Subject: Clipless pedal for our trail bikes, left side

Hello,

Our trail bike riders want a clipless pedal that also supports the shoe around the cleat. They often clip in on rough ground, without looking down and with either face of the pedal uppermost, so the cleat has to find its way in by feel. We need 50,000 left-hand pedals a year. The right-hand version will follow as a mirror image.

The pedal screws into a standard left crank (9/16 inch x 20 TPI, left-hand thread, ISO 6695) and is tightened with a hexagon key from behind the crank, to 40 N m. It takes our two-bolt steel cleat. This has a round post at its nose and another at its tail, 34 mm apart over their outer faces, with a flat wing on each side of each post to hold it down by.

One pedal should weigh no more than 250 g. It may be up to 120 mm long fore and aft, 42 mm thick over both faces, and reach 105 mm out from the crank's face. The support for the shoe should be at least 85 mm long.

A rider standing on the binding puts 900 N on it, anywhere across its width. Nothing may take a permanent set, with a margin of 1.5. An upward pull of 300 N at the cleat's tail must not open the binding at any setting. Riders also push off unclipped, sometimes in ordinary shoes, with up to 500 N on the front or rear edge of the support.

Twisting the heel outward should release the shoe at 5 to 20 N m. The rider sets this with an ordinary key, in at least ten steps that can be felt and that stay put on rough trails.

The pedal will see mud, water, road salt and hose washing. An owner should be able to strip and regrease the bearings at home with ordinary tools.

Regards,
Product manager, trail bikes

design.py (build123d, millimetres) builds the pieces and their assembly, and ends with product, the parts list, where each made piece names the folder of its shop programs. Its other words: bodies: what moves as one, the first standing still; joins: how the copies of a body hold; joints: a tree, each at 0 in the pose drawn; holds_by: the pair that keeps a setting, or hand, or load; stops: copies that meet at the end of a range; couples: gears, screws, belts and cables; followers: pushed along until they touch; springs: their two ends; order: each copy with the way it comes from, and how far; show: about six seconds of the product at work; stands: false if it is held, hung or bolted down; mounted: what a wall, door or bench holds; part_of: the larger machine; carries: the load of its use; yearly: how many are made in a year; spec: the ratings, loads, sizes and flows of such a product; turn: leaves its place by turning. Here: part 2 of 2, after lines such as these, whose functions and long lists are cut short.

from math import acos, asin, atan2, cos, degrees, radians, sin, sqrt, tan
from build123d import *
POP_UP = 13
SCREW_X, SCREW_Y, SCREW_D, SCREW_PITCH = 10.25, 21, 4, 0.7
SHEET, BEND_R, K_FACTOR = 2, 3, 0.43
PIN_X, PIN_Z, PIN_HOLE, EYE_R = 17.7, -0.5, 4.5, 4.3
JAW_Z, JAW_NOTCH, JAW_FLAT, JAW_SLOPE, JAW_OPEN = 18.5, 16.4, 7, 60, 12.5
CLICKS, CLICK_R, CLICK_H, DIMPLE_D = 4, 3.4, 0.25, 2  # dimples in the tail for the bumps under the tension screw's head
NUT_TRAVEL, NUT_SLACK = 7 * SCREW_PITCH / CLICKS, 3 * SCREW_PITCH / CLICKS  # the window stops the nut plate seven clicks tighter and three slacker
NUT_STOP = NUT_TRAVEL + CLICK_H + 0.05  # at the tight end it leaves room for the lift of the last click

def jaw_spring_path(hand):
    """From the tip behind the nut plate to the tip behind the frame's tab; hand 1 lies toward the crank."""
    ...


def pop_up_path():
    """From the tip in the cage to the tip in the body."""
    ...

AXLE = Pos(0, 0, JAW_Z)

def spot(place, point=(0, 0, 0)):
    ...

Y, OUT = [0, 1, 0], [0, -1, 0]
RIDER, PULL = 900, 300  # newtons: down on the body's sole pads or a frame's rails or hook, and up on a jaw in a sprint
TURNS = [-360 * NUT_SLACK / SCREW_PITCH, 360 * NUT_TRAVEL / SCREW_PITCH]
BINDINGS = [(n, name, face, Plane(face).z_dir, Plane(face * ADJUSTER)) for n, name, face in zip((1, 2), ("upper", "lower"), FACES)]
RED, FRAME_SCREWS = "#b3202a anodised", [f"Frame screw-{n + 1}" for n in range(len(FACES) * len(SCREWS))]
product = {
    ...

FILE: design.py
    "joints": [
        {"name": "spin", "type": "hinge", "on": "spindle", "moves": "pedal", "at": spot(AXLE), "axis": Y},
        {"name": "pop-up", "type": "hinge", "on": "pedal", "moves": "cage", "at": spot(AXLE), "axis": Y, "range": [0, POP_UP]},
        *[joint for n, name, face, up, back in BINDINGS for joint in (
            {"name": f"{name} jaw", "type": "hinge", "on": "pedal", "moves": f"{name} jaw",
             "at": spot(face, (PIN_X, 0, PIN_Z)), "axis": Y, "range": [0, JAW_OPEN]},
            # the springs pull the head's bumps into the jaw's dimples; the screw lifts out of them at each click
            {"name": f"{name} tension", "type": "turn-slide", "on": f"{name} jaw", "moves": f"{name} screw", "at": back.origin, "axis": -back.z_dir,
             "range": {"turn": TURNS, "slide": [-CLICK_H, 0]}, "holds_by": [f"Tension screw-{n}", f"Jaw-{n}"]},
            {"name": f"{name} nut", "type": "slide", "on": f"{name} jaw", "moves": f"{name} nut",
             "at": back.origin, "axis": back.z_dir, "range": [-NUT_SLACK, NUT_STOP]})]],
    "couples": [{"follows": f"{name} nut", "drive": f"{name} tension.turn", "ratio": SCREW_PITCH / 360,
                 "between": [f"Nut plate-{n}", f"Tension screw-{n}"]} for n, name, *_ in BINDINGS],

    "followers": [{"joint": f"{name} tension.slide", "between": [f"Tension screw-{n}", f"Jaw-{n}"], "toward": 1} for n, name, *_ in BINDINGS],
    "stops": [
        *[{"joint": "pop-up", "at": at, "between": ["Cage-1", "Body-1"]} for at in (0, POP_UP)],
        *[{"joint": f"{name} jaw", "at": at, "between": [f"Jaw-{n}", f"Frame-{n}"]} for n, name, *_ in BINDINGS for at in (0, JAW_OPEN)],
        *[{"joint": f"{name} nut", "at": at, "between": [f"Nut plate-{n}", f"Jaw-{n}"]}
          for n, name, *_ in BINDINGS for at in (-NUT_SLACK, NUT_STOP)]],
    "springs": [
        {"copy": "Pop-up spring-1", "from": ["cage", spot(AXLE, pop_up_path()[0] @ 0)], "to": ["pedal", spot(AXLE, pop_up_path()[-1] @ 1)]},
        *[{"copy": f"{piece}-{n}", "from": [f"{name} nut", spot(face, path[0] @ 0)], "to": ["pedal", spot(face, path[-1] @ 1)]}
          for n, name, face, *_ in BINDINGS for piece, path in (("Inner spring", jaw_spring_path(1)), ("Outer spring", jaw_spring_path(-1)))]],
    "order": [
        {"put": ["Cage-1"]},
        {"put": ["Pop-up spring-1"], "path": [[0, 14, 0], [0, 0, 30]]},
        {"group": "body unit", "steps": [{"put": ["Body-1"]}, {"put": ["Middle bush-1"], "from": OUT, "travel": 30}]},
        {"put": ["@body unit"], "from": [0, 0, 1], "travel": 40},  # a hook holds the spring wound until its leg is in the slot
        {"group": "collar unit", "steps": [
            {"put": ["Collar-1"]},
            {"put": ["Bush-1"], "from": Y, "travel": 15},
            {"put": ["Seal-1"], "from": Y, "travel": 10},
            {"put": ["Cage sleeve-1"], "from": OUT, "travel": 30}]},
        {"put": ["@collar unit"], "from": Y, "travel": 25},
        {"put": ["Spindle-1"], "from": Y, "travel": 80},
        {"put": ["Inner ring-1", "Outer ring-1"], "from": OUT, "travel": 35},
        {"put": ["Locknut-1"], "from": OUT, "travel": 25},
        {"put": ["End cap-1"], "from": OUT, "travel": 25},
        {"put": ["Cap screw-1"], "from": OUT, "travel": 15},
        *[step for n, name, face, up, back in BINDINGS for step in (
            {"group": f"{name} binding", "steps": [
                {"put": [f"Frame-{n}"]},
                {"group": f"{name} jaw unit", "steps": [
                    {"put": [f"Jaw-{n}"]},
                    {"put": [f"Nut plate-{n}"], "from": back.x_dir, "travel": 30},
                    {"put": [f"Tension screw-{n}"], "from": back.z_dir, "travel": 15}]},
                {"put": [f"@{name} jaw unit"], "from": Plane(face).x_dir, "travel": 20},
                # a fixture winds the springs until the pin is through them
                {"put": [f"Inner spring-{n}", f"Outer spring-{n}"], "from": -up, "travel": 15},
                {"put": [f"Jaw pin-{n}"], "from": Y, "travel": 40}]},
            {"put": [f"@{name} binding"], "from": up, "travel": 30},
            {"put": FRAME_SCREWS[4 * n - 4:4 * n], "from": up, "travel": 20})]],

    "show": [
        {"move": {"upper tension.turn": 360}, "seconds": 1},
        {"move": {"pop-up": POP_UP, "upper jaw": JAW_OPEN}, "seconds": 0.8},
        {"move": {"upper jaw": 0}, "seconds": 0.3},
        {"move": {"spin": -360}, "seconds": 2.5, "steady": True},
        {"move": {"upper jaw": JAW_OPEN}, "seconds": 0.7},
        {"move": {"pop-up": 0, "upper jaw": 0}, "seconds": 0.5}],
    "carries": [{"on": ["Body-1"], "newtons": RIDER}, {"on": ["Frame-1"], "newtons": RIDER}],
    "spec": {
        "grams": 229, "size": [106, 107, None], "mates": [["Spindle-1", "9/16-20"]],
        "loads": [{"on": "Jaw-1", "newtons": PULL, "way": [0, 0, 1], "at": spot(AXLE, (JAW_NOTCH, 3, JAW_Z - SHEET))}],
        "work": [work for n, name, *_ in BINDINGS for work in (
            {"drive": f"{name} tension.turn", "by": "hand", "out": f"{name} nut", "travel": NUT_TRAVEL + NUT_SLACK},
            {"drive": f"{name} jaw", "by": "foot", "out": f"{name} jaw", "travel": JAW_OPEN})]},
}
